**Kick-off memo: tethered inspection vehicle (ROV)**

The navy's diving units want to look at hulls, moorings and dumped objects, and bring small ones up, before a diver goes in. We will build them a remotely operated underwater vehicle, 12 a year. Their own technicians will maintain it.

**Work**
- Depth 300 m in sea and fresh water, IP68.
- Hold station head-on in a 1 m/s current and side-on in 0.5 m/s, with 20 m of 10 mm tether broadside to the stream.
- A gripper that lifts 3 kg in air, takes objects 60 mm across and reaches 300 mm ahead of the hull. The vehicle stays level while it holds that load.
- The pilot can look 50° up and down from straight ahead, with at least 5,000 lm of light.
- It rises by itself if power fails.

**Handling**
- Two people carry it: 55 kg at most in air.
- Stowed, it fits a crate of 1,100 × 550 × 520 mm inside.
- The small boat gives it 5 g shocks.

**What it must mate with**
- Surface unit: 400 V DC, 11 A at most. Rated draw of the vehicle: 3,200 W.
- Tether: supply pair, earth core, separate screened data pair. A strop takes its pull, up to 1,000 N.
- Supplied imaging sonar, 83 × 116 × 60 mm, four M5 in its base, looking ahead from low in the bow.
- Supplied scanning sonar (63 mm diameter, 64 high) and beacon (78 mm diameter, 28 high), each with three M4 on a 40 mm circle. Both stand clear above the hull.

**Upkeep**
- Any thruster can be changed without opening a dry space.
- One flooded cable, the tether apart, must not leave the pilot blind or without steering.

**Cost**
Aim for €45,000 a vehicle, supplied sonars and beacon excluded, with any tooling paid back within the first year's twelve.

The designer's answer:

## What the sea and the load ask for

- **Pressure:** 1,025 × 9.81 × 300 = 3.0 MPa.
- **Current ahead:** a hull 480 mm wide and 329 mm high drags ½ × 1,025 × 1² × 1.2 × 0.158 m² = 97 N. The tether adds ½ × 1,025 × 1.2 × 0.2 m² = 123 N. Together 220 N.
- **Current abeam at 0.5 m/s:** 50 N on the hull and 31 N on the tether, 81 N.
- **Load in the jaws:** 3 kg about 0.84 m ahead of midships pulls the nose down with 25 N m. If the buoyancy acts 59 mm above the weight (an estimate, for the tank test), the hull's righting moment is at most 48 × 9.81 × 0.059 = 28 N m. Without active pitch control it would hang about 40° nose down.

## Choosing the layout

| Question | Options | Decision |
|---|---|---|
| Thrust, 80 N a unit | Two straight and one athwart: 160 N ahead, 80 N sideways. Four angled: 268 N and 170 N | Four angled; 160 N loses to 220 N |
| Lift | Two upright side by side, or three with one at the stern | Three; two can't hold pitch |
| Dry space | One 120 mm bore about 570 mm long, or a main housing and two pods | Three; with plugs, the long one doesn't fit between cameras and stern lift thruster |
| Frame | Aluminium or HDPE plate | HDPE; each litre of aluminium sinks with 1.7 kg and needs 2.2 litres of foam |
| Arm when stowed | Level or upright | Upright; level, the vehicle is about 1,330 mm long |

The stern thrusters stand 40° off the keel, the bow pair 25°. Upright units sit 385 mm ahead of and behind midships. To hold the 3 kg level in the sea, the bow pair lifts about 23 N and the stern unit pushes down 42 N, part of it against the float.

## Seven thrusters with no shaft seal

A flooded outrunner gives 1 N m at 3,400 rpm, 356 W. An ideal propeller in the 112 mm throat needs about 130 W for 80 N, so 80 N is plausible; a tank test must confirm it. The shaft runs in water-lubricated bushes. The controller is potted in an aluminium cup in the stream, and the motor's cores run unbroken into the resin, so no soldered joint lies in the sea. The lift units are 104 mm across instead of 128 mm, to fit the float's corners. Their 88 mm throat ideally needs about 190 W for 80 N, so that figure is less sure and needs its own tank test.

## Keeping 3 MPa out

All three electronics housings share a 130 mm tube with a 5 mm wall. Hoop stress is 3.0 × 130 / (2 × 5) = 39 MPa, or at most 49 MPa in the 4 mm mouths; three times that at a screw hole, 147 MPa, is still under the 240 MPa yield. The 350 mm tube buckles elastically near 21 MPa; with a 2.5 mm wall that falls to about 3.6 MPa, too close. Each cap has two O-rings.

## An arm that holds without a brake

At the tips, 3 × 9.81 × 0.371 = 10.9 N m; the arm itself adds about 2 N m. The gear motor gives 2.5 × 28 × 0.32 − 2 = 20 N m through a single-start worm, and its driver limits the rating to 16 N m. The worm's 5° lead holds the arm with the power off while friction in the teeth is above about 0.08; whether it creeps when shaken is to be tested. A tolerance ring slips at 28 to 36 N m, before the teeth suffer. The sea pushes the 20 mm shaft inward with π × 10² × 3.0 = 942 N, which the 6202 tail bearing takes.

The same motor and bearing cartridge turn the grip's 1.5 mm lead screw: 1,700 N on the rod, 115 N at each tip. At a friction of 0.15 bare tips would hold 2 × 115 × 0.15 = 34 N, against 29 N of load. That is a margin of 1.2 where a friction grip should have 2, and an object that slips out over the boat can hurt someone. So 3 mm of soft rubber is bonded over the nose of each prong. A margin of 2 takes a friction of 0.26 when wet: 2 × 115 × 0.26 = 60 N. Rubber on wet steel gives about 0.4 (an estimate, for the grip test), or 92 N.

## Eyes, light and sound

Two cameras tilt ±60° about their domes' centres, so the lens always looks squarely through the acrylic. Each is fed from its own pod. Four lamps give 4 × 1,500 = 6,000 lm. Scanning sonar and beacon stand on stern posts whose feet sit in notches of the deck, which relieves the screws.

## What each family is made of

A mould for a nozzle or propeller would cost perhaps €15,000, or €1,250 a vehicle in the first year. The cost aim rules that out.

| Pieces | Material | Process | What it asks of the shape |
|---|---|---|---|
| Side plates, deck, floor bars, housing clamps, imager block | HDPE | Routed | Flat, rounded inside corners |
| Float | Closed-cell foam, 250 kg/m³ | Routed from both sides, painted | No hidden undercuts |
| Nozzles, propellers, nose cones, camera frames, cradles and saddles, lamp collars, head brackets, tether block | PA12 | Sintered powder | Metal inserts where machine screws thread in |
| Tubes, caps, camera and lamp bodies, arm tubes | 6061-T6, black anodised | Turned | Seal faces turned |
| Pitch housing, gripper head, jaws | 6061-T6 | Milled, head turned first | Bores finished in one set-up |
| Thruster brackets, hangers, posts | 6061-T6 | Sawn, drilled | Constant section |
| Pod plates, lamp mounts | 6061-T6 | Laser-cut, tapped | Flat |
| Trays | 5052-H32 | Laser-cut; one folded | Thin sheet |
| Worm | 16MnCr5 | Turned, hardened, ground | Hard thread |
| Push rod | Phosphor bronze | Turned, milled | Nut and rod in one |
| Pitch shaft, lead screw, tow bar | 316 | Turned | Round sections |
| Links, ballast, data plate | 316 | Laser-cut | Flat |

Motors, worm wheel, converters, connectors, domes, bearings, seals, the jaws' rubber and anodes are bought.

## Power and leads

Rated: 7 × 400 / 0.97 + 240 = 3,130 W. At the thrusters' 11.7 A peaks the vehicle draws 4,290 W, or 10.7 A. Two 3,000 W converters make 48 V; their heat goes through a spreader to the tube and the sea. The 24 V supply comes straight from the 400 V, so thrusters can't make it sag. Each 24 V lead that leaves the main housing has its own electronic limiter, the arm drivers have fuses of their own, and each thruster has a 15 A fuse. Leads are tied to deck and side plates beside the thrusters. Coils of spare lead inside the main housing and the arm let them open before they are unplugged.

The strop goes round a 20 mm bar between the side plates: 1,000 × 456 / 4 on 785 mm³ is 145 MPa, under the 205 MPa yield.

## Building and opening it

1. Close the housings and test them under vacuum; build thrusters, cameras, lamps and arm on the bench.
2. Fill the deck.
3. Fit floor bars and one pod to the starboard plate, then the deck, the second pod and the port plate.
4. Add the arm, plug in the leads, and lower the float onto four pillars.
5. Stand up the two acoustic heads, and trim in a tank.

For service the heads come off with two screws each, then the float with four bolts. Every thruster lead ends in a plug outside the housings.

## Check against the brief

| Target | Verdict |
|---|---|
| 300 m, IP68 | Tubes met by calculation; whole vehicle to be tested |
| Current ahead, abeam | Ahead missed: 268 N in clear water, about 230 N after what the jets lose on tie bars and frame, against 220 N; but the bow pair then runs in reverse, where its nozzles help less. The bow pair must be turned end for end, to run forwards when going ahead; that costs thrust astern, and the room for nose cones and leads must be checked, with what the cones take from the bow lift jets. Even then it falls short: a 1 m/s stream takes about a fifth off the push, and 0.8 × 230 = 184 N. The level thrusters need stronger motors, unless one that is tried in such a stream before release shows that four reach 220 N. The model below still has the weaker motors and the bow pair the old way round. Abeam about 150 N in clear water without turning the vehicle, against 81 N. To starboard only about 100 N is left, as 69 % of the starboard bow jet then meets the pitch drive, and two of the four units run in reverse. The stronger motors must cover any shortfall there too. To be tested |
| 3 kg lift | Arm met: 13 N m needed, 16 N m rated. Grip: 92 N estimated against 29 N of load. Grip on wet, slippery objects to be tested; below a friction of 0.26 it lacks margin |
| 60 mm objects | Met: 66 mm at the narrowest place between the tips' rubber faces |
| 300 mm reach | Met: about 330 mm |
| Level with load | To be tested |
| View ±50°, 5,000 lm | Met: ±60°, 6,000 lm. Tilted fully down, the starboard camera has the pitch drive in the lower half of its view |
| Rises unpowered | Met near the surface by calculation, to be tested: empty, about 49 N light in sea water and 36 N in fresh. 3 kg of steel in the locked jaws weighs 26 N in both, which leaves 36 − 26 = 10 N in fresh water. Not shown at 300 m: what the foam loses there to pressure and soaking must be measured before release, and more foam or less ballast must make it up. The top 14 mm of the float's height, 4.3 litres of foam, make the rise in fresh water possible: without their 32 N the empty vehicle would be only 4 N light in it, and would sink with the steel. In return the lift thrusters must hold the empty vehicle down against the 49 N in the sea |
| 55 kg | Met: 48 kg estimated, to be weighed |
| Crate | Met: 1,000 × 490 × 465 mm |
| 5 g shocks | To be tested |
| 400 V, 11 A, 3,200 W | Rated draw met: 3,130 W. Stronger level motors would break it: for 220 N instead of 184 N they take about 400 × (220 / 184)^1.5 = 520 W each, and (4 × 520 + 3 × 400) / 0.97 + 240 = 3,620 W. The controller must then hold the three lift thrusters to 260 W each while the level ones run at full power, and cap the peaks at 11 A. The 10.7 A peak holds only if 400 V reaches the vehicle; if the tether loses more than 10 V, the controller must cap the thrusters' peaks to stay within 11 A, which isn't in the model yet. The loss is measured once with each tether, and the cap is set by it |
| Strop, 1,000 N | Met: 145 MPa in the bar, 3.5 MPa in the side plates' holes, where HDPE yields near 25 MPa. The deck socket takes the tether's supply pair, earth core and screened data pair |
| Supplied sensors | Mounts fit; heads stand 20 and 35 mm above the float. Imaging sonar's view to be tested |
| Thruster change | Met |
| One flooded cable | One camera and the thrusters' supply remain. If a shorted lead takes the computer's pod down, the surface must steer through the modem. A flooded thruster lead can silence the control bus that it shares with the others at its end; the other end's level pair must then steer. To be tested |
| €45,000 | Not costed; a priced parts list with assembly hours is due before release. Routed sheet, printed nylon, one tube diameter and one shared drive cartridge serve it |

Trade-offs, accepted unless marked open:
- Going astern, an estimated 23 % of the port bow jet meets the imaging sonar and 69 % of the starboard one the pitch drive; the controller must trim that out.
- On a climb about 40 % of each bow lift jet meets the lower lamp and the floor bar. That leaves at most 96 N of the pair's 160 N, and less because the pair then runs in reverse.
- The tie bars stand in about a quarter of the stern jets. Open: this is part of the miss ahead, so they must move unless the new motors make it up.
- The upright arm shades a narrow sector ahead of the scanning sonar, and its elbow plug crosses in front of the imaging sonar. Open: if the picture suffers, plug and lead must be led round the sonar.

I won't release the vehicle until the bow pair is turned, a level thruster has been tried in a stream, the foam has been measured at 3 MPa and the parts list is priced.

design.py (build123d, millimetres) builds the pieces and their assembly, and ends with product, the parts list, where each made piece names the folder of its shop programs. Part 1 of 5:

FILE: design.py
"""Tethered inspection ROV for 300 m: seven thrusters, two tilting cameras, four lamps and a pitching gripper."""

from functools import cache
from math import acos, atan, atan2, copysign, cos, degrees, dist, hypot, pi, radians, sin, sqrt, tan

from build123d import *


# The bow points to -x and port is -y. An outline is a list of corners (x, y) or (x, y, radius);
# a turned section is a list of corners (r, z) or (r, z, chamfer).
PITCH = {2: 0.4, 2.5: 0.45, 3: 0.5, 4: 0.7, 5: 0.8, 6: 1, 8: 1.25, 10: 1.5, 16: 1.5}
CLEAR = {2: 2.4, 2.5: 2.9, 3: 3.4, 4: 4.5, 5: 5.5, 6: 6.6, 8: 9}
PIN_4, PIN_5 = 3.97, 4.97  # reamed holes that grip m6 dowels
SIDES = (-1, 1)  # port, starboard

# Frame
PLATE, PLATE_EDGE = 12, 2
INNER = 228  # centre line to the side plates
OUTER = INNER + PLATE
FLOOR_Z = 7
FLOOR_TOP = FLOOR_Z + PLATE
DECK_Z = 156
DECK_TOP = DECK_Z + PLATE
SIDE_OUTLINE = [(-424, 0, 3), (413, 0, 3), (497, 222, 10), (439, 280, 8), (178, 280, 5), (160, 259, 6), (-111, 259, 6), (-132, 280, 5), (-425, 280, 12), (-505, 250, 14)]
SIDE_WINDOWS = [
    [(-431, 153, 16), (-397, 28, 16), (-336, 28, 16), (-371, 153, 10)],
    [(-336, 153, 24), (-297, 23, 24), (-3, 23, 30), (-46, 153, 24)],
    [(22, 153, 24), (68, 23, 24), (312, 23, 24), (353, 153, 24)],
    [(392, 153, 8), (347, 28, 8), (389, 28, 8), (436, 153, 8)],
    [(-277, 255, 13), (-262, 218, 13), (-143, 218, 16), (-143, 255, 16)],  # hand holds
    [(185, 255, 18), (185, 218, 13), (320, 218, 13), (328, 255, 10)],
    [(-41, 234, 9), (-32, 188, 9), (80, 188, 9), (88, 234, 9)],
    [(-424, 226, 3.5), (-386, 215, 6), (-383, 201, 3.5), (-362, 201, 3.5), (-364, 240, 3.5)],  # vents
    [(344, 221, 3.5), (380, 221, 3.5), (361, 258, 3.5)],
]
SIDE_SLOTS, SLOT_Z, SLOT_WIDE = [(-260, -148), (180, 301)], 184, 22
SIDE_PORTHOLES, PORTHOLE_D = [(-104, 226), (135, 226)], 40
SPARE_HOLES = [(-431, 266), (-344, 266), (-313, 266), (-285, 266), (-313, 247), (-313, 227), (-434, 178), (-285, 180), (-344, 114), (-344, 97), (-457, 160), (-408, 21)]
FLOOR_BARS = {"bow": (-352, 76, (-24, 8)), "middle": (39, 170, (-65, 0, 65)), "aft": (184, 60, (-16, 16)), "stern": (295, 92, (-32, 0, 32))}  # x, width, screws
JET_WINDOW = (-30, 10, 126, 188)  # in the bow floor bar, under each lift thruster: x and y, from and to
BARREL_IN, BARREL_D = 25, 10.2
LIMITER_D, POST_LIMITER_D = 8, 7  # sleeves that keep the frame's and the posts' screws from crushing the plates
HANGER_X, HANGER_Z, HANGER = (-303, -81, 146, 384), 196, 20
HANGER_HIGH = 38
TIE_BARS, TIE_D = [(405, 42), (428, 99)], 16
DATA_PLATE, DATA_SIZE, DATA_PITCH, DATA_THICK = (432, 201), (78, 31), 64, 1.5
DECK_BOW, DECK_STERN, DECK_TONGUE = -420, 420, 116
DECK_SLOT = (-258, 280, 70)  # from, to, half width: takes the main housing and its cables
DECK_WINDOWS = [(-120, 150, 110, 70), (60, 150, 130, 70)]  # x, y, length, width
DECK_RELIEF, LEAD_NOTCH_X, POST_PLAY = 7, -321, 0.2  # notches in its edges pass the lower lamps' leads and hold the posts' feet
TOW_AT, TOW_R, TOW_SPIGOT_D = (DATA_PLATE[0] + DATA_PITCH / 2, DATA_PLATE[1]), 10, 12  # takes the tether's strop aft of the lift thruster
TOW_COLLAR, TOW_COLLAR_Y = (32, 14), 27  # DIN 705
TOW_BAR = [(0, OUTER), (TOW_SPIGOT_D / 2 - 0.1, OUTER, 0.5), (TOW_SPIGOT_D / 2 - 0.1, INNER), (TOW_R, INNER, 0.5), (TOW_R, -INNER, 0.5), (TOW_SPIGOT_D / 2 - 0.1, -INNER), (TOW_SPIGOT_D / 2 - 0.1, -OUTER, 0.5), (0, -OUTER)]
TETHER_AT, TETHER_HIGH, TETHER_TILT, TETHER_STEM = (402, -130), 24, 25, 16  # the socket stands free on the deck's stern edge and looks over the tow bar
TETHER_HALF, TETHER_WALL, TETHER_CHEEK = 30, 5, 12
TETHER_SCREWS = [(x, s * (TETHER_HALF - TETHER_CHEEK / 2)) for x in (-14, 2) for s in SIDES]
BALLAST, BALLAST_HOLE = (92, 124, 6), (22, 40)  # trims the vehicle level, about 49 N light in sea water and 36 N in fresh
BALLAST_AT = [(FLOOR_BARS["stern"][0], y) for y in (-132, 44)]

FLOAT_TOP, FLOAT_BOW, FLOAT_STERN, FLOAT_HALF = 329, -417, 388, 226  # high enough to rise with 3 kg of steel in the jaws
FLOAT_FLAT, FLOAT_SHOULDER = 170, 297  # half width of the flat top, height where the chamfer ends
NOSE_SLOPE, NOSE_DROP, FLOAT_EDGE = 32, 9, 5
SCALLOP_R, NOTCH_R = 56, 80
CHANNEL, SEAM = (56, 2.5), (4, 5)  # width, depth
BROW_Z, KEEL_Z, ARCH_R = 260, 188, 52
SKIRT, COUNTER_Z = (-285, 262), 213  # where the sides stand on the deck; underside behind them
VAULT_Z, VAULT_HALF, NAVE_HALF, NAVE_STEP = 281, 134, 100, -190  # room over the main housing
PASSAGE_X, PASSAGE_HALF, PASSAGE_Z, PASSAGE_SPLAY = -70, 180, 217, (70, 65)  # floods it from both sides; its aft wall is splayed inboard
BEAM_X, BEAM_Z = -270, 250  # foam left across the vault ahead of the housing buoys the arm
BOW_SCOOP, STERN_SCOOP = (-288, -132, 200, 232), (176, 356, 180, 200)  # from, to, wall, floor
SIDE_NOTCH = (5, 120, 170, 236)  # from, to, wall, ceiling
FLOAT_BOLTS = [(x, s * y) for x, y in ((-207, 151), (246, 130)) for s in SIDES]
FLOAT_SEAT_Z, FLOAT_POCKET_D = 315, 26
PILLAR_FLATS, PILLAR_HOLE_D = 14, 17
FLOAT_VENTS, VENT_D = [(x, 0) for x in (-290, -100, 90, 272)], 10  # let the air out of the vault

# Thrusters: z along the shaft toward the inlet, x toward the mounting pad
LARGE_R, SMALL_R, NOZZLE_HALF, NOZZLE_WALL, PAD_RISE = 64, 52, 27, 8, 2
PAD_HOLES = [(y, z) for y in (-22, 22) for z in (-10, 10)]
HUB_R, HUB_Z, HUB_SCREW_R, LEAD_R = 28, (12, 24), 20, 13
LEVEL_Z, LIFT_Z = DECK_Z - LARGE_R - PAD_RISE, DECK_TOP + NOZZLE_HALF
STERN_THRUSTER, BOW_THRUSTER = (325, 158, 40), (-300, 163, 25)  # x, y, angle to the keel; going ahead, the bow pair blows out through the forward windows
BOW_LIFT, STERN_LIFT = (-385, 172), 385
STERN_PADS, GUARD_R, GUARD_THICK = (-90, 90), 36.5, 1.6  # it stands between two brackets, under a ring whose gaps the tether can't enter
BLADES, TIP_GAP, BLADE_Z = 3, 1.5, -6
BLADE_PITCH = {LARGE_R: 70, SMALL_R: 110}  # each takes 1 N m or less at 3400 rpm, and pushes about 80 N
BELL_R, BELL_BACK, PROP_SCREW_R = 24.5, -26, 9
NOSE_Z, NOSE_SEAT, TAIL_SEAT = (44, 77), 51, -32
PHASE_WAY, PHASE_Z, HUB_DRAIN = (10, 16.5, 13.5), 18.5, (4, 2)  # the motor's three cores lie unbroken in a ring groove of the hub: radii and floor
CONTROLLER_R, CONTROLLER_HALF, CONTROLLER_Z, RESIN_Z = 15.5, 9, (26, 38), 42
CUP_ROOM_R, NOSE_PILOT, THRUSTER_LEAD_Z = 16.5, 1.5, 35
PHASE_SLEEVE, CUP_SLEEVE, SLEEVE_GRIP = (3.5, 5, 6), (6, 8, 10), 0.2  # bore, seat and length; they keep the resin in until it sets
CONTROLLER_CUP = [(0, HUB_Z[1]), (HUB_R, HUB_Z[1], 0.4), (HUB_R, NOSE_Z[0], 0.3), (CUP_ROOM_R, NOSE_Z[0], 0.4), (CUP_ROOM_R, CONTROLLER_Z[0]), (0, CONTROLLER_Z[0])]
MOTOR_BASE = [(4, 12, 0.4), (24, 12, 0.4), (24, 6, 0.4), (10, 6), (10, 2), (7.98, 2), (7.98, -21, 0.4), (4, -21, 0.4)]
COLLAR = [(3, 0, 0.3), (7, 0, 0.4), (7, 7, 0.4), (3, 7, 0.3)]
BRACKET_THICK, BRACKET_WIDE, BRACKET_HIGH, BRACKET_FOOT, BRACKET_BOLTS = 6, 60, 50, 40, [(23, -18), (23, 18)]
BOW_BRACKET = (40, 30)  # inboard and outboard of its thruster; three of the level thruster's screws hold it to the deck

# Pressure housings: a cap's z = 0 lies on the tube's end, +z is outside
TUBE_R, BORE_R, MAIN_LONG, POD_LONG = 65, 60, 350, 110
CAP_THICK, SPIGOT, CAP_ROOM_R, GROOVE_R, GROOVE_WIDE = 15, 30, 46, 57.2, 4.7
CAP_GROOVES, CAP_SCREW_Z = (-13.5, -21.5), -6
MOUTH_R, MOUTH_DEEP, MOUTH_RAMP = 61, 9, 2.8  # the O-rings pass the screw holes free, and are squeezed on a 20 degree ramp behind them
CAP_R, CAP_STEP_R = BORE_R - 0.08, MOUTH_R - 0.08  # with room for the anodising
PRY_R, PRY_SLOT = 61.5, (14, 3)  # two slots in each flange take a lever: floor, width and height
PORT_R, PORTS, TRAY_SCREW_R, CAP_BOLT_R = 30, 6, 51.5, 53
MAIN_AFT, MAIN_Z = 195, 203
CLAMP_X, CLAMP_THICK, CLAMP_BOLT_Y, CLAMP_HALF, CLAMP_FOOT, CLAMP_SLIT = (-110, 150), 20, 84, 94, 40, 4.4
POD_X, POD_Z, POD_PLATE, POD_GAP = 38, 88, (136, 134, 10), 14
POD_SCREWS, POD_TIE_HOLE, POD_TIE_SCREW = [(-1, 139), (5, 108), (27, 50)], (-16, 48, 8), (-24, 115)
ANODE, SMALL_ANODE, ANODE_AT, CAP_ANODE_R = (30, 8), (20, 6), (32, 8), 50  # diameter and thickness; on a pod's plate; on a port cap
POD_END = INNER - POD_GAP - POD_PLATE[2] - CAP_THICK
CAP = [(0, CAP_THICK), (TUBE_R, CAP_THICK, 1.5), (TUBE_R, 0, 0.4), (CAP_STEP_R, 0), (CAP_STEP_R, -MOUTH_DEEP, 0.4), (CAP_R, -MOUTH_DEEP),
       *[p for z in CAP_GROOVES for p in ((CAP_R, z), (GROOVE_R, z), (GROOVE_R, z - GROOVE_WIDE), (CAP_R, z - GROOVE_WIDE))],
       (CAP_R, -SPIGOT, 1), (CAP_ROOM_R, -SPIGOT, 0.5), (CAP_ROOM_R, 0), (0, 0)]
POD_SPACER = [(3.3, 0), (6, 0, 0.4), (6, POD_GAP, 0.4), (3.3, POD_GAP)]
PLUG_END, GLAND_HIGH = 40, 22  # from a port's face to the end of its plug, and of the tether's gland

# Electronics; y is up in the main housing
TRAY_THICK, TRAY_TOP, TRAY_HALF, TRAY_END, TRAY_ARCH_R, TRAY_SLOT = 2, -15, 56, -302, 59, 6
BRICK, BRICK_Z, BRICK_HOLES = (61, 20, 116.8), (-105, -235), [(i * 25.4, j * 53.35) for i in SIDES for j in SIDES]  # full brick: 2.4 x 4.6 inches, holes 2 x 4.2
PAD_THICK, PAD_SQUEEZE, PAD_HALF, PAD_Z = 1, 0.1, 40, (-300, -44)  # soft gap pad between spreader and bore
SPREADER_TOP, SPREADER_R, SPREADER_HALF, SPREADER_Z = TRAY_TOP - TRAY_THICK - BRICK[1], BORE_R - PAD_THICK + PAD_SQUEEZE, 42, (-314, -40)
JACK_Z, JACK_TIP_R, JACK_HEAD, JACK_LONG = -307, 2, 9, 100  # screwed up against the bore from the bow mouth, it presses the spreader down
LOOM_X, LOOM_Z, LOOM_SOCKET, LOOM_SCREWS = 28, -297, (34, 10, 22), [(-12, 0), (12, 0)]  # two sockets at the tray's end take the bow cap's leads
LOOM_NOSE, LOOM_PLUG_LONG = (28, 7, 8, 19), 14  # width, length, bottom and top
POWER_BOARD, POWER_BOARD_Z, POWER_HOLES, BOARD_LIFT = (96, 84), (-84, -171), [(x, y) for x in (-42, 42) for y in (-36, 36)], 6
INLET, OUTLET_X, OUTLET_Y, BUS_PLUG = (23, 9), -20, (-27, -9, 9, 27), (-36.5, 26)  # studs and plugs on a power board
OUTLET_PEGS, PEG_D = [(OUTLET_X + s * 8.02, y + 3.01) for y in OUTLET_Y for s in SIDES], 3  # as the Mega-Fit headers have them
LUG_THICK, LUG_LONG = 1.6, 14  # earth terminal
STUD_ANGLE, STUD_Z, STUD_WASHER, STUD_NUT = 150, -288, (8, 0.5), (7, 2)  # the main tube's earth stud, in reach from the bow mouth
WAY_X, WAY_DEEP = 51, (84, 192)  # notches in the tray for the converters' leads
POD_PLUG_R, POD_PLUG_ANGLES = 36, [22.5 + 45 * k for k in range(8)]
MODULE, MODULE_Z, MODULE_SCREW_X = (80, 30, 14), (-233, -266), 36
BRANCH_BOARD, BRANCH_HOLES, BRANCH_LIFT = (96, 34), [(i * 44, j * 12) for i in SIDES for j in SIDES], 23  # stands over the auxiliary converter
BRANCH_INLET, BRANCH_MODEM, BRANCH_Y = (-41, 0), (42, 0), 11  # its plugs
BRANCH_X = {"port link": -28, "beacon": -9, "sonar": 9, "starboard link": 28}
BOARD_THICK, POD_DISC_R, POD_WAY_D, STANDOFF = 1.6, 58, 18, 15
POD_MODULE, POD_MODULE_Y, POD_MODULE_SCREW_X = (60, 28, 12), 26, 25
PROBE, PROBE_AT, PROBE_PLUG = (14, 6, 3), (52, -70), (49, -45)  # leak probe, low in each housing; its radius and angle, and those of its plug

# Cameras: z forward from the dome's seat, x along the tilt axis
CAMERA_AT = (-437, 77, 221)
CAMERA_R, CAMERA_LONG, CAMERA_DEEP, CAMERA_BOLT_R = 40, 90, 78, 42.5
DOME_R, DOME_WALL, DOME_CENTRE, DOME_FLANGE = 30, 4, 13, (39, 5)
CAMERA_LIP, CAMERA_ROOM_R = (DOME_R - DOME_WALL, -8), 31  # the lip carries the dome's whole wall
CAMERA_BODY = [(CAMERA_LIP[0], 0, 0.4), (52, 0, 1), (52, -10, 1), (CAMERA_R, -10), (CAMERA_R, -CAMERA_LONG, 1.5), (0, -CAMERA_LONG), (0, -CAMERA_DEEP), (CAMERA_ROOM_R, -CAMERA_DEEP), (CAMERA_ROOM_R, CAMERA_LIP[1]), CAMERA_LIP]
CAMERA_BEZEL = [(DOME_FLANGE[0] + 0.1, 0, 0.4), (47, 0, 0.4), (47, 9, 1), (DOME_R + 0.5, 9, 1), (DOME_R + 0.5, DOME_FLANGE[1]), (DOME_FLANGE[0] + 0.1, DOME_FLANGE[1])]
DOME_SEAL = (34.5, 2.7, 1.6)  # groove's middle radius, width, depth
TILT_Z, TILT, FRAME_SCREW_Y, CAMERA_ANODE_Y = DOME_CENTRE, 60, 16, 26  # the lens looks squarely through the dome at every tilt
CRADLE_HALF, CRADLE_WALL, CRADLE_TOP, CRADLE_SCREWS = 7, 3, 5, [(0, -5), (0, 5)]
SERVO_X, SERVO_HIGH, CHEEK_X, TILT_PIN = CRADLE_HALF + 0.6, 16.8, (-18, -13), (3, 14)
SERVO_SCREWS, ENCODER_SCREWS = [(SERVO_X + x, TILT_Z - 22) for x in (3.3, 13.3)], (-32, -58)
BAND_Z, BAND_WIDE, SADDLE_SCREW_Z = -62, 12, -78
VIDEO_SOCKET = (-14, 12.5, -55)  # on the encoder

# Lamps: z along the beam from the window's seat
LAMP_R, LAMP_LONG, LAMP_DEEP, LAMP_BOLT_R, LAMP_Y = 15, 72, 60, 16, 200
LAMP_BODY = [(9.5, 0), (18.5, 0, 0.4), (18.5, -10, 1.5), (LAMP_R, -10), (LAMP_R, -LAMP_LONG, 1), (0, -LAMP_LONG), (0, -LAMP_DEEP), (8, -LAMP_DEEP), (8, -9), (9.5, -9)]
WINDOW = (13.5, 5)
LAMP_BEZEL = [(WINDOW[0] + 0.1, 0), (18.5, 0, 0.3), (18.5, 7, 0.4), (11, 7, 0.8), (11, WINDOW[1]), (WINDOW[0] + 0.1, WINDOW[1])]
LAMP_SEAL = (11.6, 2, 1.2)
UPPER_LAMP, LOWER_LAMP = (-496, 240, 0), (-454, 70, 25)  # x, z, dip
LAMP_CLAMP_Z, LAMP_CLAMP_WIDE, LAMP_CLAMP_SCREW, LAMP_CLAMP_EAR, LAMP_MOUNT = -52, 12, 20, 8, 8
UPPER_SCREWS, LOWER_SCREWS = [(-476, 239), (-456, 239), (-468, 190)], [(-448, 134), (-438, 77)]
UPPER_MOUNT = [(-503, 246, 6), (-492, 182, 6), (-458, 182, 6), (-436, 210, 6), (-436, 268, 6), (-450, 268, 6)]
LOWER_MOUNT = [(-461, 143, 6), (-443, 68, 6), (-388, 64, 6), (-409, 121, 6), (-440, 143, 6)]

# Arm pitch: z toward port from the housing's face, x aft, y up
PIVOT_X, PIVOT_Z, PIVOT_Y, LEAN, SWING = -466, 94, 46, 3.5, (-2, 105)
PIVOT_WIDE, PIVOT_NOSE, PIVOT_BACK, PIVOT_FOOT = 48, (5, 3, 42), 93, 72
GEAR_MODULE, TEETH, WORM_R, BACKLASH, WHEEL_Z = 1.5, 28, 8.5, 0.2, (-32, -20)
HELIX, FLANK = 5, tan(radians(20))
WORM_LEAD = pi * GEAR_MODULE / cos(radians(HELIX))
WHEEL_R, WHEEL_RIM_R, WHEEL_HUB_R = TEETH * WORM_LEAD / 2 / pi, 23.3, 15
WORM_W, WORM_PLANE, WORM_MOTOR_U = WHEEL_R + WORM_R, sum(WHEEL_Z) / 2, 56
PIVOT_TOP_SCREW_U, PIVOT_FOOT_SCREW_U, PIVOT_SCREW_Z = 58, 84, (-9, -35)
PIVOT_BOSS, ENCODER_SCREW_R, PIVOT_ANODE, TEST_PORT, TEST_DEEP = (27, -58), 22, (58, -16), (10, -36), 20  # boss: radius and face; port: x and z
FLANGE_R, FLANGE_Z, FLANGE_PILOT, FLANGE_BOLT_R, FLANGE_BOLT_STEP = 34, (8, 17), (19, 2), 28.5, 20
CARRIER_TOP, CARRIER_SEAT, CARRIER_HEAD_D = 7, 3.2, 7.5  # its face; the seat and the room of its screws' heads
STOP_R, STOP_GROOVE, MAGNET = 19.5, (5.2, 3), (6, 2.5)  # width and depth; diameter and thickness
SHAFT_R, SHAFT_END, GEAR_BORE_R, CARRIER_GROOVE_Z = 10, -54.5, 24, (-6.7, -4)
OUTPUT_BEARING, OUTPUT_BEARING_Z, TAIL_BEARING, TAIL_BEARING_Z = (20, 37, 9), -16.5, (15, 35, 11), -52  # the tail one takes the sea's 950 N on the shaft
OUTER_SEAL, OUTER_SEAL_Z, INNER_SEAL, INNER_SEAL_Z, BACKING_THICK = (20, 30, 5), 1.5, (20, 28, 4), -5, 2  # each has a wall behind its heel
HEEL_R, BACKING_Z = SHAFT_R + 0.25, OUTER_SEAL_Z - BACKING_THICK
BEARING_SEAT_Z, SHOULDER_Z = OUTPUT_BEARING_Z + OUTPUT_BEARING[2], TAIL_BEARING_Z + TAIL_BEARING[2]
CIRCLIP_R, CIRCLIP_SLOT = 7.15, 1.1  # DIN 471
SLIP_R, SLIP_Z = SHAFT_R + 1, (-35.5, -17.5)  # a tolerance ring drives the shaft, and slips before the teeth are harmed
SEAL_CARRIER = [(OUTER_SEAL[1] / 2, CARRIER_TOP, 0.5), (FLANGE_R, CARRIER_TOP, 1), (FLANGE_R, 0, 0.4), (GEAR_BORE_R - 0.06, 0),
                (GEAR_BORE_R - 0.06, CARRIER_GROOVE_Z[1]), (GEAR_BORE_R - 1.6, CARRIER_GROOVE_Z[1]), (GEAR_BORE_R - 1.6, CARRIER_GROOVE_Z[0]), (GEAR_BORE_R - 0.06, CARRIER_GROOVE_Z[0]),
                (GEAR_BORE_R - 0.06, OUTPUT_BEARING_Z, 0.8), (OUTPUT_BEARING[1] / 2 - 0.01, OUTPUT_BEARING_Z, 0.4), (OUTPUT_BEARING[1] / 2 - 0.01, BEARING_SEAT_Z), (16.5, BEARING_SEAT_Z),
                (16.5, BEARING_SEAT_Z + 0.5), (HEEL_R, BEARING_SEAT_Z + 0.5), (HEEL_R, INNER_SEAL_Z), (INNER_SEAL[1] / 2, INNER_SEAL_Z), (INNER_SEAL[1] / 2, BACKING_Z, 0.3), (OUTER_SEAL[1] / 2, BACKING_Z)]
BACKING_RING = [(HEEL_R, BACKING_Z), (OUTER_SEAL[1] / 2 - 0.06, BACKING_Z, 0.2), (OUTER_SEAL[1] / 2 - 0.06, OUTER_SEAL_Z), (HEEL_R, OUTER_SEAL_Z)]
PIVOT_SHAFT = [(0, FLANGE_Z[1] + FLANGE_PILOT[1]), (FLANGE_PILOT[0] / 2 - 0.05, FLANGE_Z[1] + FLANGE_PILOT[1], 0.4), (FLANGE_PILOT[0] / 2 - 0.05, FLANGE_Z[1]),
               (FLANGE_R, FLANGE_Z[1], 0.5), (FLANGE_R, FLANGE_Z[0], 0.5), (SHAFT_R - 0.01, FLANGE_Z[0]), (SHAFT_R - 0.01, SHOULDER_Z + 2), (SHAFT_R - 0.5, SHOULDER_Z), (7.505, SHOULDER_Z),
               (7.505, TAIL_BEARING_Z), (CIRCLIP_R, TAIL_BEARING_Z), (CIRCLIP_R, TAIL_BEARING_Z - CIRCLIP_SLOT), (7.505, TAIL_BEARING_Z - CIRCLIP_SLOT), (7.505, SHAFT_END, 0.3), (0, SHAFT_END)]
WHEEL_BLANK = [(SLIP_R, OUTPUT_BEARING_Z, 0.3), (12.5, OUTPUT_BEARING_Z), (12.5, OUTPUT_BEARING_Z - 1), (WHEEL_HUB_R, OUTPUT_BEARING_Z - 1, 0.5), (WHEEL_HUB_R, WHEEL_Z[1]),
               (WHEEL_RIM_R, WHEEL_Z[1]), (WHEEL_RIM_R, WHEEL_Z[0]), (WHEEL_HUB_R, WHEEL_Z[0]), (WHEEL_HUB_R, SHOULDER_Z + 0.5, 0.5), (10.7, SHOULDER_Z + 0.5), (10.7, SHOULDER_Z),
               (SHAFT_R + 0.01, SHOULDER_Z), (SHAFT_R + 0.01, SLIP_Z[0]), (SLIP_R, SLIP_Z[0])]
SADDLE_Z1, CRADLE_Z1, SADDLE_SCREW_S = 25, 30, (15.5, 28)

# Drive cartridge, shared by pitch and grip: z forward from the gear motor's face
CARTRIDGE_R, CARTRIDGE_LONG, CARTRIDGE_BOLT_R, MOTOR_BOLT_R, MOTOR_PLATE_THICK = 16.95, 32, 13.6, 11, 8
DRIVE_BEARING_Z, DRIVE_NUT, MOTOR_FLAT, CARTRIDGE_HEAD_DEEP = (14, 20), (18, 13.5, 4), 2.5, 5  # nut: KM0
MOTOR_BACK, INNER_PLUG, INNER_NOSE = -65, (5.5, 6), (4, 3)  # diameter and length; the plug passes its bulkhead connector's port
SPACER_Z = DRIVE_BEARING_Z[0] - 0.5  # the carrier ends here: the nut stands free for its hook spanner, and a key in the motor's socket holds the shaft
MOTOR_PLATE = [(8.05, 0), (CARTRIDGE_R, 0, 0.5), (CARTRIDGE_R, MOTOR_PLATE_THICK, 0.3), (6, MOTOR_PLATE_THICK), (6, 2.5), (8.05, 2.5)]
BEARING_CARRIER = [(11, SPACER_Z, 0.4), (CARTRIDGE_R, SPACER_Z, 0.3), (CARTRIDGE_R, CARTRIDGE_LONG, 0.3), (9, CARTRIDGE_LONG), (9, 26), (11, 26)]
BEARING_SPACER = [(9.5, MOTOR_PLATE_THICK), (CARTRIDGE_R, MOTOR_PLATE_THICK, 0.3), (CARTRIDGE_R, SPACER_Z, 0.3), (10.95, SPACER_Z), (10.95, DRIVE_BEARING_Z[0]), (9.5, DRIVE_BEARING_Z[0])]
DRIVE_END = [(0, 4), (5, 4, 0.6), (5, 13), (4.5, 13), (4.5, 14.5), (5, 14.5), (5, 26), (6.3, 26)]
WORM_Z, SOCKET_DEEP, SOCKET_PLAY, PILOT_DEEP = (45, 64), 13, 0.02, 24  # the pilot hole holds twice the metal that the broach shears
WORM_TIP_R, WORM_END, WORM_NECK = 3.98, 72, 0.5
WORM_BLANK = [*DRIVE_END, (6.3, WORM_Z[0], 0.8), (WORM_R + GEAR_MODULE, WORM_Z[0]), (WORM_R + GEAR_MODULE, WORM_Z[1]), (WORM_TIP_R, WORM_Z[1], WORM_NECK), (WORM_TIP_R, WORM_END, 0.6), (0, WORM_END)]
SCREW_LEAD, SCREW_Z = 1.5, (36, 51.5)
LEAD_SCREW = [*DRIVE_END, (6.3, 33, 0.4), (3, 33), (3, SCREW_Z[0]), (4, SCREW_Z[0]), (4, SCREW_Z[1], 1), (0, SCREW_Z[1])]
CAN_FACE, CAN_END, CAN_FLOOR, CAN_BOLTS = WORM_MOTOR_U - PIVOT_BACK, -121, 11, [(i * 11.5, j * 20) for i in SIDES for j in SIDES]
CAN_FLANGE = CAN_FACE - 0.3  # stands off the housing, so that its screws clamp the cartridge against turning
MOTOR_CAN = [(14.5, 0, 0.3), (CARTRIDGE_R, 0, 0.5), (CARTRIDGE_R, CAN_FACE + 11), (18.94, CAN_FACE + 11, 0.6), (18.94, CAN_FACE + 6.7), (17.4, CAN_FACE + 6.7), (17.4, CAN_FACE + 4),
             (18.94, CAN_FACE + 4), (18.94, CAN_FLANGE), (28, CAN_FLANGE, 0.4), (28, CAN_FACE - 6, 0.5), (18, CAN_FACE - 6), (18, CAN_END, 1), (0, CAN_END), (0, CAN_END + CAN_FLOOR), (14.5, CAN_END + CAN_FLOOR)]
COIL_R, COIL_ENTRY = 13, [(0, 0, 3.6), (6.8, 0, 9.5), (13, 55, 15.2)]  # a motor lead's service coil: its radius; radius, angle and height of the corners that lead into it

# Arm: z along the tube from the pitch axis
ARM_R, ARM_BORE, ARM_FOOT, ARM_SEAM, ARM_TOP, ROW = 21, 17, -18, 80, 235, 4.5
ARM_LINE = (ARM_SEAM - 14, ARM_SEAM - 13)  # a fine groove below the joint
GRIP_MOTOR_S = 160
WEB = (GRIP_MOTOR_S + CARTRIDGE_LONG, GRIP_MOTOR_S + CARTRIDGE_LONG + 5)
ARM_MOUTH_R, ARM_MOUTH, FOOT_MOUTH_S, ARM_RAMP = 17.6, 7, 31.5, 1.7  # the O-rings pass the screw holes free, as in the housings
SPIGOT_R, STEP_R, ARM_GROOVE_R, ARM_GROOVE, COUPLING_HALF = ARM_BORE - 0.07, ARM_MOUTH_R - 0.07, 15.4, 2.7, 14.5
ARM_SEALS = (35, ARM_SEAM - 12.2, ARM_SEAM + 9.5, 221)  # lower walls of the four grooves
ARM_GLANDS = [[(SPIGOT_R, s), (ARM_GROOVE_R, s), (ARM_GROOVE_R, s + ARM_GROOVE), (SPIGOT_R, s + ARM_GROOVE)] for s in ARM_SEALS]
LOWER_TUBE = [(ARM_BORE, FOOT_MOUTH_S + ARM_RAMP), (ARM_MOUTH_R, FOOT_MOUTH_S), (ARM_MOUTH_R, ARM_FOOT, 0.5), (ARM_R, ARM_FOOT, 0.3),
              (ARM_R, ARM_LINE[0]), (ARM_R - 0.4, ARM_LINE[0]), (ARM_R - 0.4, ARM_LINE[1]), (ARM_R, ARM_LINE[1]),
              (ARM_R, ARM_SEAM, 0.4), (ARM_MOUTH_R, ARM_SEAM, 0.5), (ARM_MOUTH_R, ARM_SEAM - ARM_MOUTH), (ARM_BORE, ARM_SEAM - ARM_MOUTH - ARM_RAMP)]
WEB_BORE = [(4.5, WEB[1]), (4.5, WEB[0] + 2), (8, WEB[0] + 2), (8, WEB[0])]  # the rod's nut lands on the web when the jaws are shut
UPPER_TUBE = [(ARM_BORE, ARM_SEAM + ARM_MOUTH + ARM_RAMP), (ARM_MOUTH_R, ARM_SEAM + ARM_MOUTH), (ARM_MOUTH_R, ARM_SEAM, 0.5), (ARM_R, ARM_SEAM, 0.4), (ARM_R, ARM_TOP, 0.3),
              (ARM_MOUTH_R, ARM_TOP, 0.5), (ARM_MOUTH_R, ARM_TOP - ARM_MOUTH), (ARM_BORE, ARM_TOP - ARM_MOUTH - ARM_RAMP), (ARM_BORE, WEB[1]), *WEB_BORE, (ARM_BORE, WEB[0])]
FOOT_FACE, FOOT_TOP, ELBOW_PITCH, ELBOW_RECESS = ARM_FOOT - 4, 42, 1, (11.1, 1.9)  # port M10 x 1 after ISO 6149, with a square recess for the O-ring
ELBOW_NECK, ELBOW_NUT = (8.4, -2.4, 1.5), (14, 4.5)  # diameter, from and to; flats and height
FOOT_PLUG = [(3, FOOT_FACE + ELBOW_RECESS[1]), (ELBOW_RECESS[0] / 2, FOOT_FACE + ELBOW_RECESS[1]), (ELBOW_RECESS[0] / 2, FOOT_FACE, 0.3), (ARM_R, FOOT_FACE, 1), (ARM_R, ARM_FOOT, 0.3),
             (STEP_R, ARM_FOOT), (STEP_R, FOOT_MOUTH_S, 0.3), (SPIGOT_R, FOOT_MOUTH_S), *ARM_GLANDS[0], (SPIGOT_R, FOOT_TOP, 0.8), (3, FOOT_TOP)]
GRIP_COIL_S = (38.5, 72.5)  # the grip motor's lead is coiled between foot plug and coupling
COUPLING = [(7, ARM_SEAM - COUPLING_HALF), (SPIGOT_R, ARM_SEAM - COUPLING_HALF, 0.8), *ARM_GLANDS[1], (SPIGOT_R, ARM_SEAM - ARM_MOUTH), (STEP_R, ARM_SEAM - ARM_MOUTH, 0.3),
            (STEP_R, ARM_SEAM + ARM_MOUTH, 0.3), (SPIGOT_R, ARM_SEAM + ARM_MOUTH), *ARM_GLANDS[2], (SPIGOT_R, ARM_SEAM + COUPLING_HALF, 0.8), (7, ARM_SEAM + COUPLING_HALF)]
STROKE, NUT_FLATS, NUT_DEEP = (-5, 1), 12, 15.5
NUT_S = (WEB[1] - STROKE[0], 220)
HEAD, HEAD_S, FORK_S, HEAD_FOOT, GUIDE = (30, 52), (238, 266), 247, 201, (12.1, 17, NUT_S[1] + STROKE[1])  # the nut lands on the guide's floor when they are open
HEAD_SCREW_S, HEAD_ANODE_S = 242.5, 258
ROD_R, ROD_BORE_R, ROD_GROOVE_R, ROD_SEALS, WIPER, WIPER_S = 5, 5.05, 6.65, (225, 229.7), (10, 16, 4), 234  # each O-ring has a groove of its own
HEAD_BLANK = [(ROD_BORE_R, HEAD_FOOT), (SPIGOT_R, HEAD_FOOT, 0.8), *ARM_GLANDS[3], (SPIGOT_R, ARM_TOP - ARM_MOUTH), (STEP_R, ARM_TOP - ARM_MOUTH, 0.3), (STEP_R, ARM_TOP), (ARM_R, ARM_TOP),
              (ARM_R, HEAD_S[0]), (30, HEAD_S[0]), (30, HEAD_S[1]), (10, HEAD_S[1]), (10, WIPER_S + WIPER[2]), (WIPER[1] / 2, WIPER_S + WIPER[2], 0.4), (WIPER[1] / 2, WIPER_S), (ROD_BORE_R, WIPER_S)]
JAW_Y, JAW_S, JAW_THICK, JAW_SLOT, LINK_WIDE, LINK_THICK, TONGUE = 19, 260, 20, 13.6, 9, 4, 5
JAW_LINK, ROD_PIN_S = (-10.5, 10), 251
ROD_PIN_LONG, ROD_PIN_OUT = 12, 3  # its leading end stands out of the tongue so far that a link still passes between it and the fork's cheek
JAW_EYE, LINK_EYE, JAW_SLOT_X, TONGUE_S = 5.1, 4.05, -5, ROD_PIN_S - 4.8
LINK_LONG = hypot(JAW_Y + JAW_LINK[0], JAW_S + JAW_LINK[1] - ROD_PIN_S)
TONGUE_R = 4.3  # passes the O-rings untouched
PUSH_ROD = [(0, NUT_S[0]), (8, NUT_S[0], 0.5), (8, NUT_S[1], 0.5), (ROD_R, NUT_S[1]), (ROD_R, TONGUE_S - 2), (TONGUE_R, TONGUE_S), (TONGUE_R, ROD_PIN_S + ROD_R, 0.6), (0, ROD_PIN_S + ROD_R)]
JAW_OUTLINE = [(-7, -7, 6), (5, -7, 6), (24, 52, 130), (19, 111, 1), (15, 111, 1), (11, 93, 1), (14, 85, 8), (15, 46, 40), (-6, 29, 6), (-17, 7, 4.4), (-7, 3, 3.5)]
JAW_HOLES, PRONG_S, PRONG = [(5, 22, 9), (11, 35, 6), (15.5, 47, 3.5), (17.5, 58, 2.5), (18.5, 67, 2.5), (18, 75, 2.5)], 81, 8
GRIP_PAD, NARROW_PAD = [(10.25, 87), (8, 93, 3), (11.56, 109), (18, 109), (18, 87)], 4  # rubber over a prong's nose, before the jaw is cut out of it; its width on the double jaw

# Acoustic heads
POST_X, POST, POST_Z, POST_SCREW_Z = 334, 12, (DECK_Z, 342), (251, 270)  # each post's foot stands in a notch of the deck, which takes a snag's moment off the screws
BEACON_Y, BEACON, BEACON_SEAT = 34, (39, 28), 7  # inboard of its post; radius, height; bracket's thickness
SONAR_Y, SONAR, SONAR_SEAT, HEAD_SCREW_R = 38, (29, 64), 22, 20
SONAR_POST_RISE = SONAR_SEAT - BEACON_SEAT  # the starboard post reaches up into its bracket
HEAD_GLAND, HEAD_GLAND_Z = (-30, -85), 14  # where the beacon's and the sonar's lead leave
BEACON_LUGS, BEACON_LUG_R = (-50, 15, 130), 42
BEACON_SCREWS, BEACON_LID_SCREW_R = [(-8, 6.5), (-8, 13.5), (55, 23), (65, 23)], 30  # angle and height
SONAR_WINDOWS, SONAR_WINDOW, SONAR_BOSS = 8, (16, 45, 58), (6, 37, 31.5)  # width, bottom and top; radius, height and face
SPLICE, SPLICE_FROM = (7.5, 20), (46, 48)  # diameter and length; on the beacon's lead from its gland, on the sonar's from its turn
HEAD_LEAD, SONAR_LEAD_TO = (92, 86), (298, 112, 356)  # from each gland to where its lead turns back; the sonar lead's next corner
IMAGER_AT, IMAGER, IMAGER_NOSE, BUMPER = (-410, -40), (75, 116, 60), 8, (16, 4)  # length aft of the bumper's front, width, height; bumper's width and wall
IMAGER_SCREWS = [(x, y) for x in (34, 62) for y in (-35, 35)]
IMAGER_FRAME, IMAGER_RIB = (-10, 36, 8, 28), (4, 1.5)  # a raised frame on its face

# The port pod's leads hang in a tied loop
SERVICE_LOOP = [(-62, -52, 102), (-56, -100, 96), (-64, -170, 66), (-104, -168, 42), (-98, -96, 62), (-96, -50, 104), (-150, -44, 114)]
TIE, TIED = (14.6, 17, 3.6), {0: 40, 4: 14}  # inside, outside and width; a corner of the loop, and the tie's distance from it
STRANDS = (144, 72, 0, 216, 288)  # where each lead lies in the bundle

# Leads that pass a thruster are tied down in the middle of these straight runs
TIE_HIGH, STAND_OFF = 6, 44  # from a face to the lead's middle; the arm lead's first tie
TIE_FOOT, TIE_GRIP = 8, 0.09
OVER_DECK, UNDER_DECK = DECK_TOP + TIE_HIGH, DECK_Z - TIE_HIGH
LAMP_RUNS = [[(-278, 162, OVER_DECK), (-180, 56, OVER_DECK)], [(-284, 124, OVER_DECK), (-200, 54, OVER_DECK)]]  # upper and lower
THRUSTER_RUNS = [[(262, 152, UNDER_DECK), (268, 84, UNDER_DECK)], [(-256, 151, UNDER_DECK), (-226, 86, UNDER_DECK)], [(-333, 112, UNDER_DECK), (-290, 48, UNDER_DECK)]]  # stern, bow and lift
ARM_RUNS = [[(-413, -112, DECK_Z - STAND_OFF), (-403, 8, DECK_Z - STAND_OFF)], [(-398, -78, UNDER_DECK), (-352, -74, UNDER_DECK)]]
PLATE_TIES = [SPARE_HOLES[1], SPARE_HOLES[4]]  # carry each upper lamp's lead over the rim of its lift thruster


# ---------------------------------------------------------------- features

def at(origin, z=(0, 0, 1), x=None):
    return Location(Plane(origin, x_dir=x, z_dir=z))


def down(x, y, z):
    return at((x, y, z), (0, 0, -1), (1, 0, 0))


def polar(r, angle):
    return r * cos(radians(angle)), r * sin(radians(angle))


def circle_of(r, count, z, start=0, place=Pos):
    """Places on a bolt circle."""
    return [place(*polar(r, start + k * 360 / count), z) for k in range(count)]


def round_about(r, count, z, start=0):
    """Places on a cylinder, looking outward."""
    return [at((*polar(r, a), z), (*polar(1, a), 0), (0, 0, 1)) for a in (start + k * 360 / count for k in range(count))]


def chamfered(section):
    """A turned section with its chamfers as corners of their own."""
    points = []
    for before, here, after in zip([section[-1], *section], section, [*section[1:], section[0]]):
        for other in (before, after) if len(here) > 2 else (here,):
            share = here[2] / dist(here[:2], other[:2]) if len(here) > 2 else 0
            points.append((here[0] + (other[0] - here[0]) * share, here[1] + (other[1] - here[1]) * share))
    return points


def outline(corners):
    """A face from corners, each rounded by its own radius."""
    if sum(a[0] * b[1] - b[0] * a[1] for a, b in zip(corners, [*corners[1:], corners[0]])) < 0:
        corners = corners[::-1]
    with BuildSketch(mode=Mode.PRIVATE) as sketch:
        with BuildLine():
            Polyline(*[c[:2] for c in corners], close=True)
        make_face()
        for x, y, radius in (c for c in corners if len(c) > 2):
            fillet(sketch.vertices().sort_by_distance((x, y, 0))[0], radius)
    return sketch.sketch


def oblong(x0, x1, y0, y1, radius=0):
    return outline([(x, y, radius) if radius else (x, y) for x, y in ((x0, y0), (x1, y0), (x1, y1), (x0, y1))])


def disc(radius, x=0, y=0):
    return Pos(x, y) * Face(Wire.make_circle(radius))


def slab(face, start, end, mode=Mode.ADD, plane=Plane.XY):
    """Extrudes a face between two heights over a plane."""
    extrude(plane.offset(start) * face, amount=end - start, dir=plane.z_dir, mode=mode)


def block(x0, x1, y0, y1, z0, z1, mode=Mode.ADD):
    slab(oblong(x0, x1, y0, y1), z0, z1, mode)


def turn(section, mode=Mode.ADD):
    revolve(Plane.XZ * outline(chamfered(section)), Axis.Z, mode=mode)


def sleeve(inner, outer, z0, z1, mode=Mode.ADD):
    turn([(inner, z0), (outer, z0), (outer, z1), (inner, z1)], mode)


def bore(places, *steps, point=False):
    """Stepped holes, each step (diameter, depth) or (diameter, depth, lead-in), down from every place; point leaves the drill's cone."""
    section, top = [(0, 1), (steps[0][0] / 2 + sum(steps[0][2:]), 1)], 0
    for d, depth, *lead in steps:
        mouth = [(d / 2 + lead[0], top), (d / 2, top - lead[0])] if lead else [(d / 2, top)] * (top < 0)
        section, top = [*section, *mouth, (d / 2, -depth)], -depth
    section.append((0, top - point * steps[-1][0] / 2 / tan(radians(59))))
    cutter = Solid.revolve((Plane.XZ * outline(section)).face(), 360, Axis.Z)
    add([p * cutter for p in places], mode=Mode.SUBTRACT)


def tap(places, m, depth):
    """Blind threads: the tap drill goes three pitches deeper."""
    bore(places, (m, depth), (m - PITCH[m], depth + 3 * PITCH[m]), point=True)


def countersink(places, m, depth):
    """Holes for ISO 10642 heads."""
    head, shank = 1.12 * m, CLEAR[m] / 2
    cutter = Solid.revolve((Plane.XZ * outline([(0, 0), (head, 0), (shank, shank - head), (shank, -depth), (0, -depth)])).face(), 360, Axis.Z)
    add([p * cutter for p in places], mode=Mode.SUBTRACT)


def on(z, points):
    return [Pos(x, y, z) for x, y in points]


def under(z, points):
    return [down(x, y, z) for x, y in points]


def raised(places, by):
    return [p * Pos(0, 0, by) for p in places]


def hexagon(flats):
    return outline([polar(flats / sqrt(3), 60 * k) for k in range(6)])


def seal_groove(radius, wide, deep):
    sleeve(radius - wide / 2, radius + wide / 2, -deep, 0, Mode.SUBTRACT)


ACROSS = Plane.YZ  # sketch in (y, z), extruded along x
ALONG = Plane.XZ  # sketch in (x, z), extruded toward -y

# ---------------------------------------------------------------- where the units stand

def thruster_place(x, y, angle, side):
    """Level thrusters point their inlets at the side windows."""
    return at((x, side * y, LEVEL_Z), (-copysign(cos(radians(angle)), x), side * sin(radians(angle)), 0), (0, 0, 1))


def pad_holes(r, angles=(0,)):
    return [Rot(0, 0, a) * at((r + PAD_RISE, y, z), (1, 0, 0), (0, 0, 1)) for a in angles for y, z in PAD_HOLES]


def lamp_place(x, z, dip, side):
    """x points at the side plate."""
    return at((x, side * LAMP_Y, z), (-cos(radians(dip)), 0, -sin(radians(dip))), (0, side, 0))


def on_plate(side, x, z):
    return at((x, side * OUTER, z), (0, side, 0), (1, 0, 0))


def plan(place):
    return place.position.X, place.position.Y


def sided(side, *corners):
    return [(x, side * y, z) for x, y, z in corners]


def tied(run):
    """A straight run with its tie as a corner of its own."""
    return [run[0], tuple((a + b) / 2 for a, b in zip(*run)), run[1]]


def deck_tie(run):
    start, (x, y, z), end = tied(run)
    return at((x, y, DECK_TOP if z > DECK_TOP else DECK_Z), (0, 0, copysign(1, z - DECK_TOP)), Vector(end) - Vector(start))


THRUSTERS = [*[thruster_place(*pair, s) for pair in (STERN_THRUSTER, BOW_THRUSTER) for s in SIDES],
             at((STERN_LIFT, 0, LIFT_Z), x=(-1, 0, 0)), *[down(BOW_LIFT[0], s * BOW_LIFT[1], LIFT_Z) for s in SIDES]]
PADS = [*[pad_holes(LARGE_R)] * 4, pad_holes(SMALL_R, STERN_PADS), *[pad_holes(SMALL_R)] * 2]
BRACKETS = [THRUSTERS[4] * Rot(0, 0, a) * Pos(SMALL_R + PAD_RISE, 0, -NOZZLE_HALF) for a in STERN_PADS]
BOW_BRACKETS = [t * down(SMALL_R + PAD_RISE, 0, NOZZLE_HALF) for t in THRUSTERS[5:]]
LEVEL_HOLES = [t * p for t, pad in zip(THRUSTERS[:4], PADS) for p in pad]
BOW_BRACKET_HOLES = [p for p in LEVEL_HOLES if p.position.X < BOW_BRACKETS[0].position.X + BRACKET_FOOT]
LEAD_TIES = [*[deck_tie(sided(s, *run)) for s in SIDES for run in LAMP_RUNS], deck_tie(ARM_RUNS[1])]
THRUSTER_TIES, STAND_OFF_TIE = [deck_tie(sided(s, *run)) for s in SIDES for run in THRUSTER_RUNS], deck_tie(ARM_RUNS[0])
TETHER_BLOCK = Pos(*TETHER_AT, DECK_TOP)
TETHER_SEAT = at((0, 0, TETHER_HIGH), (cos(radians(TETHER_TILT)), 0, sin(radians(TETHER_TILT))), (0, 1, 0))
CAMERAS = [at((CAMERA_AT[0], s * CAMERA_AT[1], CAMERA_AT[2]), (-1, 0, 0), (0, -1, 0)) for s in SIDES]
CAMERA_DROP = CAMERA_AT[2] - DECK_TOP
CAMERA_FEET = [at((x, -CAMERA_DROP, SADDLE_SCREW_Z), (0, -1, 0), (1, 0, 0)) for x in (-18, 18)]
LAMPS = [lamp_place(*lamp, s) for s in SIDES for lamp in (UPPER_LAMP, LOWER_LAMP)]
LAMP_CLAMP_SCREWS = [at((-LAMP_CLAMP_EAR, y, LAMP_CLAMP_Z), (-1, 0, 0), (0, 0, 1)) for y in (-LAMP_CLAMP_SCREW, LAMP_CLAMP_SCREW)]
AFT_CAP, BOW_CAP = at((MAIN_AFT, 0, MAIN_Z), (1, 0, 0), (0, 1, 0)), at((MAIN_AFT - MAIN_LONG, 0, MAIN_Z), (-1, 0, 0), (0, -1, 0))
POD_CAPS = [at((POD_X, s * (POD_END - POD_LONG), POD_Z), (0, -s, 0), (s, 0, 0)) for s in SIDES]
POD_ENDS = [at((POD_X, s * POD_END, POD_Z), (0, s, 0), (1, 0, 0)) for s in SIDES]
PORT_CAPS = [AFT_CAP, BOW_CAP, *POD_CAPS]
PIVOT = at((PIVOT_X, PIVOT_Y, PIVOT_Z), (0, -1, 0), (1, 0, 0))
OUTPUT = PIVOT * Rot(0, 0, -LEAN)
ARM = Pos(PIVOT_X, 0, PIVOT_Z) * Rot(0, LEAN, 0)
WORM_AXIS = at((WORM_MOTOR_U, WORM_W, WORM_PLANE), (-1, 0, 0), (0, 0, 1))
DRIVES = [PIVOT * WORM_AXIS, ARM * Pos(0, 0, GRIP_MOTOR_S)]
PIVOT_SCREWS = [at((u, h - PIVOT_Z, z), (0, way, 0), (1, 0, 0)) for u, h, way in ((PIVOT_TOP_SCREW_U, DECK_Z, 1), (PIVOT_FOOT_SCREW_U, FLOOR_TOP, -1)) for z in PIVOT_SCREW_Z]
JAWS = [ARM * at((0, s * JAW_Y, JAW_S), (s, 0, 0), (0, s, 0)) for s in SIDES]
POSTS = [at((POST_X, s * (INNER - POST / 2), POST_Z[1]), x=(s, 0, 0)) for s in SIDES]  # -y is inboard
IMAGER_PLACE = Pos(*IMAGER_AT, FLOOR_TOP + PLATE)
FLOOR_SCREWS = [(x + dx, FLOOR_Z + PLATE / 2) for x, _, row in FLOOR_BARS.values() for dx in row]
HANGERS = [(x, s * (INNER - HANGER / 2)) for s in SIDES for x in HANGER_X]
CLAMP_BOLTS = [(x, s * CLAMP_BOLT_Y) for x in CLAMP_X for s in SIDES]
BALLAST_BOLTS = [(x - BALLAST_HOLE[0], y + s * BALLAST_HOLE[1]) for x, y in BALLAST_AT for s in SIDES]
DATA_SCREWS = [(DATA_PLATE[0] + s * DATA_PITCH / 2, DATA_PLATE[1]) for s in SIDES]
FRAME_SCREW_SPOTS = [*[(x, HANGER_Z) for x in HANGER_X], *TIE_BARS]
ARM_ROWS = [round_about(ARM_R, 6, s) for s in (ARM_FOOT + ROW, ARM_SEAM - ROW, ARM_SEAM + ROW)] + [round_about(ARM_R, 3, ARM_TOP - ROW, 60)]
PLUG_SCREWS = [at((0, ARM_R, s), (0, 1, 0), (1, 0, 0)) for s in SADDLE_SCREW_S]
TRAY_FACE = at((0, TRAY_TOP, 0), (0, 1, 0), (1, 0, 0))  # its y runs into the housing
BRICK_SCREWS = [(x, -z - dz) for z in BRICK_Z for x, dz in BRICK_HOLES]
BOARD_POSTS = [(x, y - z) for z in POWER_BOARD_Z for x, y in POWER_HOLES]
MODULE_SCREWS = [(s * MODULE_SCREW_X, -z) for z in MODULE_Z for s in SIDES]
BRANCH_POSTS = [(x, y - MODULE_Z[0]) for x, y in BRANCH_HOLES]
LOOMS = [Pos(s * LOOM_X, -LOOM_Z) for s in SIDES]
JACK = TRAY_FACE * Pos(0, -JACK_Z, SPREADER_TOP - TRAY_TOP)
POD_MODULE_SCREWS = [(i * POD_MODULE_SCREW_X, j * POD_MODULE_Y) for j in SIDES for i in SIDES]


# ---------------------------------------------------------------- frame and float

@cache
def make_side_plate():
    with BuildPart() as plate:
        slab(outline(SIDE_OUTLINE), 0, PLATE)
        for window in SIDE_WINDOWS:
            slab(outline(window), 0, PLATE, Mode.SUBTRACT)
        with BuildSketch():
            for start, end in SIDE_SLOTS:
                with Locations(((start + end) / 2, SLOT_Z)):
                    SlotOverall(end - start, SLOT_WIDE)
            with Locations(*SIDE_PORTHOLES):
                Circle(PORTHOLE_D / 2)
        extrude(amount=PLATE, mode=Mode.SUBTRACT)
        fillet([e for f in plate.faces().filter_by(Plane.XY) for e in f.edges()], PLATE_EDGE)
        bore(on(PLATE, FLOOR_SCREWS), (CLEAR[6], PLATE))
        bore(on(PLATE, [*FRAME_SCREW_SPOTS, *POD_SCREWS]), (LIMITER_D, PLATE))
        bore(on(PLATE, [TOW_AT]), (TOW_SPIGOT_D, PLATE))
        bore(on(PLATE, [(POST_X, z) for z in POST_SCREW_Z]), (POST_LIMITER_D, PLATE))
        bore(on(PLATE, [*UPPER_SCREWS, *LOWER_SCREWS]), (CLEAR[5], PLATE))
        bore(on(PLATE, [*SPARE_HOLES, DATA_SCREWS[0]]), (CLEAR[4], PLATE))
    return plate.part


def floor_bar(name):
    """A cross member with barrel nuts in both ends."""
    x, wide, row = FLOOR_BARS[name]
    mine = lambda points: on(PLATE, [(px - x, py) for px, py in points if abs(px - x) < wide / 2])
    with BuildPart() as bar:
        slab(oblong(-wide / 2, wide / 2, -INNER, INNER, 2), 0, PLATE)
        bore(on(PLATE, [(dx, s * (INNER - BARREL_IN)) for dx in row for s in SIDES]), (BARREL_D, PLATE))
        bore([at((dx, s * INNER, PLATE / 2), (0, s, 0)) for dx in row for s in SIDES], (CLEAR[6], BARREL_IN + 11), point=True)
        if name == "middle":  # flooding windows
            for s in SIDES:
                slab(oblong(-45, 45, s * 70, s * 170, 20), 0, PLATE, Mode.SUBTRACT)
        if name == "stern":
            bore(mine(BALLAST_BOLTS), (CLEAR[5], PLATE))
        if name == "bow":
            for s in SIDES:
                slab(oblong(*JET_WINDOW[:2], s * JET_WINDOW[2], s * JET_WINDOW[3], 8), 0, PLATE, Mode.SUBTRACT)
            bore(mine([plan(PIVOT * p) for p in PIVOT_SCREWS[2:]] + [plan(IMAGER_PLACE * Pos(*p)) for p in IMAGER_SCREWS]), (CLEAR[5], PLATE))
    return bar.part


def make_bow_floor_bar():
    return floor_bar("bow")


def make_middle_floor():
    return floor_bar("middle")


def make_aft_floor_bar():
    return floor_bar("aft")


def make_stern_floor_bar():
    return floor_bar("stern")


def make_deck():
    shoulder, stern_gap = BOW_LIFT[0] + SMALL_R + PAD_RISE, SMALL_R + PAD_RISE
    half = [(DECK_BOW, DECK_TONGUE, 10), (shoulder, DECK_TONGUE, 40), (shoulder, INNER, 3), (DECK_STERN, INNER, 3)]
    with BuildPart() as deck:
        slab(outline([*half, *[(x, -y, r) for x, y, r in half[::-1]]]), 0, PLATE)
        slab(oblong(STERN_LIFT - stern_gap, DECK_STERN + 100, -stern_gap, stern_gap, stern_gap - 2), 0, PLATE, Mode.SUBTRACT)
        slab(oblong(*DECK_SLOT[:2], -DECK_SLOT[2], DECK_SLOT[2], 15), 0, PLATE, Mode.SUBTRACT)
        for x, y, long, wide in DECK_WINDOWS:
            for s in SIDES:
                slab(oblong(x - long / 2, x + long / 2, s * y - wide / 2, s * y + wide / 2, 20), 0, PLATE, Mode.SUBTRACT)
        with BuildSketch():
            for s in SIDES:
                with Locations((LEAD_NOTCH_X, s * INNER)):
                    SlotOverall(2 * DECK_RELIEF, DECK_RELIEF, rotation=90)
                with Locations((POST_X, s * INNER)):
                    Rectangle(POST + 2 * POST_PLAY, 2 * (POST + POST_PLAY))
                with Locations((POST_X, s * (INNER - POST - POST_PLAY + DECK_RELIEF / 2))):  # frees the notch's corners for the square post
                    SlotCenterToCenter(POST + 2 * POST_PLAY, DECK_RELIEF)
        extrude(amount=PLATE, mode=Mode.SUBTRACT)
        bore(on(PLATE, FLOAT_BOLTS), (CLEAR[8], PLATE))
        bore(on(PLATE, [*HANGERS, *CLAMP_BOLTS, *[plan(b * Pos(*p)) for b in BRACKETS for p in BRACKET_BOLTS]]), (CLEAR[6], PLATE))
        bore(on(PLATE, [plan(PIVOT * p) for p in PIVOT_SCREWS[:2]]), (CLEAR[5], PLATE))
        bore(on(PLATE, [plan(p) for p in (*LEVEL_HOLES, *LEAD_TIES, *THRUSTER_TIES, STAND_OFF_TIE)] + [plan(c * p) for c in CAMERAS for p in CAMERA_FEET]), (CLEAR[4], PLATE))
        bore(on(PLATE, [plan(TETHER_BLOCK * Pos(*p)) for p in TETHER_SCREWS]), (CLEAR[4], PLATE))
    return deck.part


@cache
def make_deck_hanger():
    with BuildPart() as hanger:
        block(-HANGER / 2, HANGER / 2, -HANGER / 2, HANGER / 2, 0, HANGER_HIGH)
        bore([at((0, HANGER / 2, HANGER_Z - DECK_TOP), (0, 1, 0))], (6, HANGER))
        tap([down(0, 0, 0)], 6, 15)
    return hanger.part


TIE_ENDS = [Pos(0, 0, INNER), down(0, 0, -INNER)]
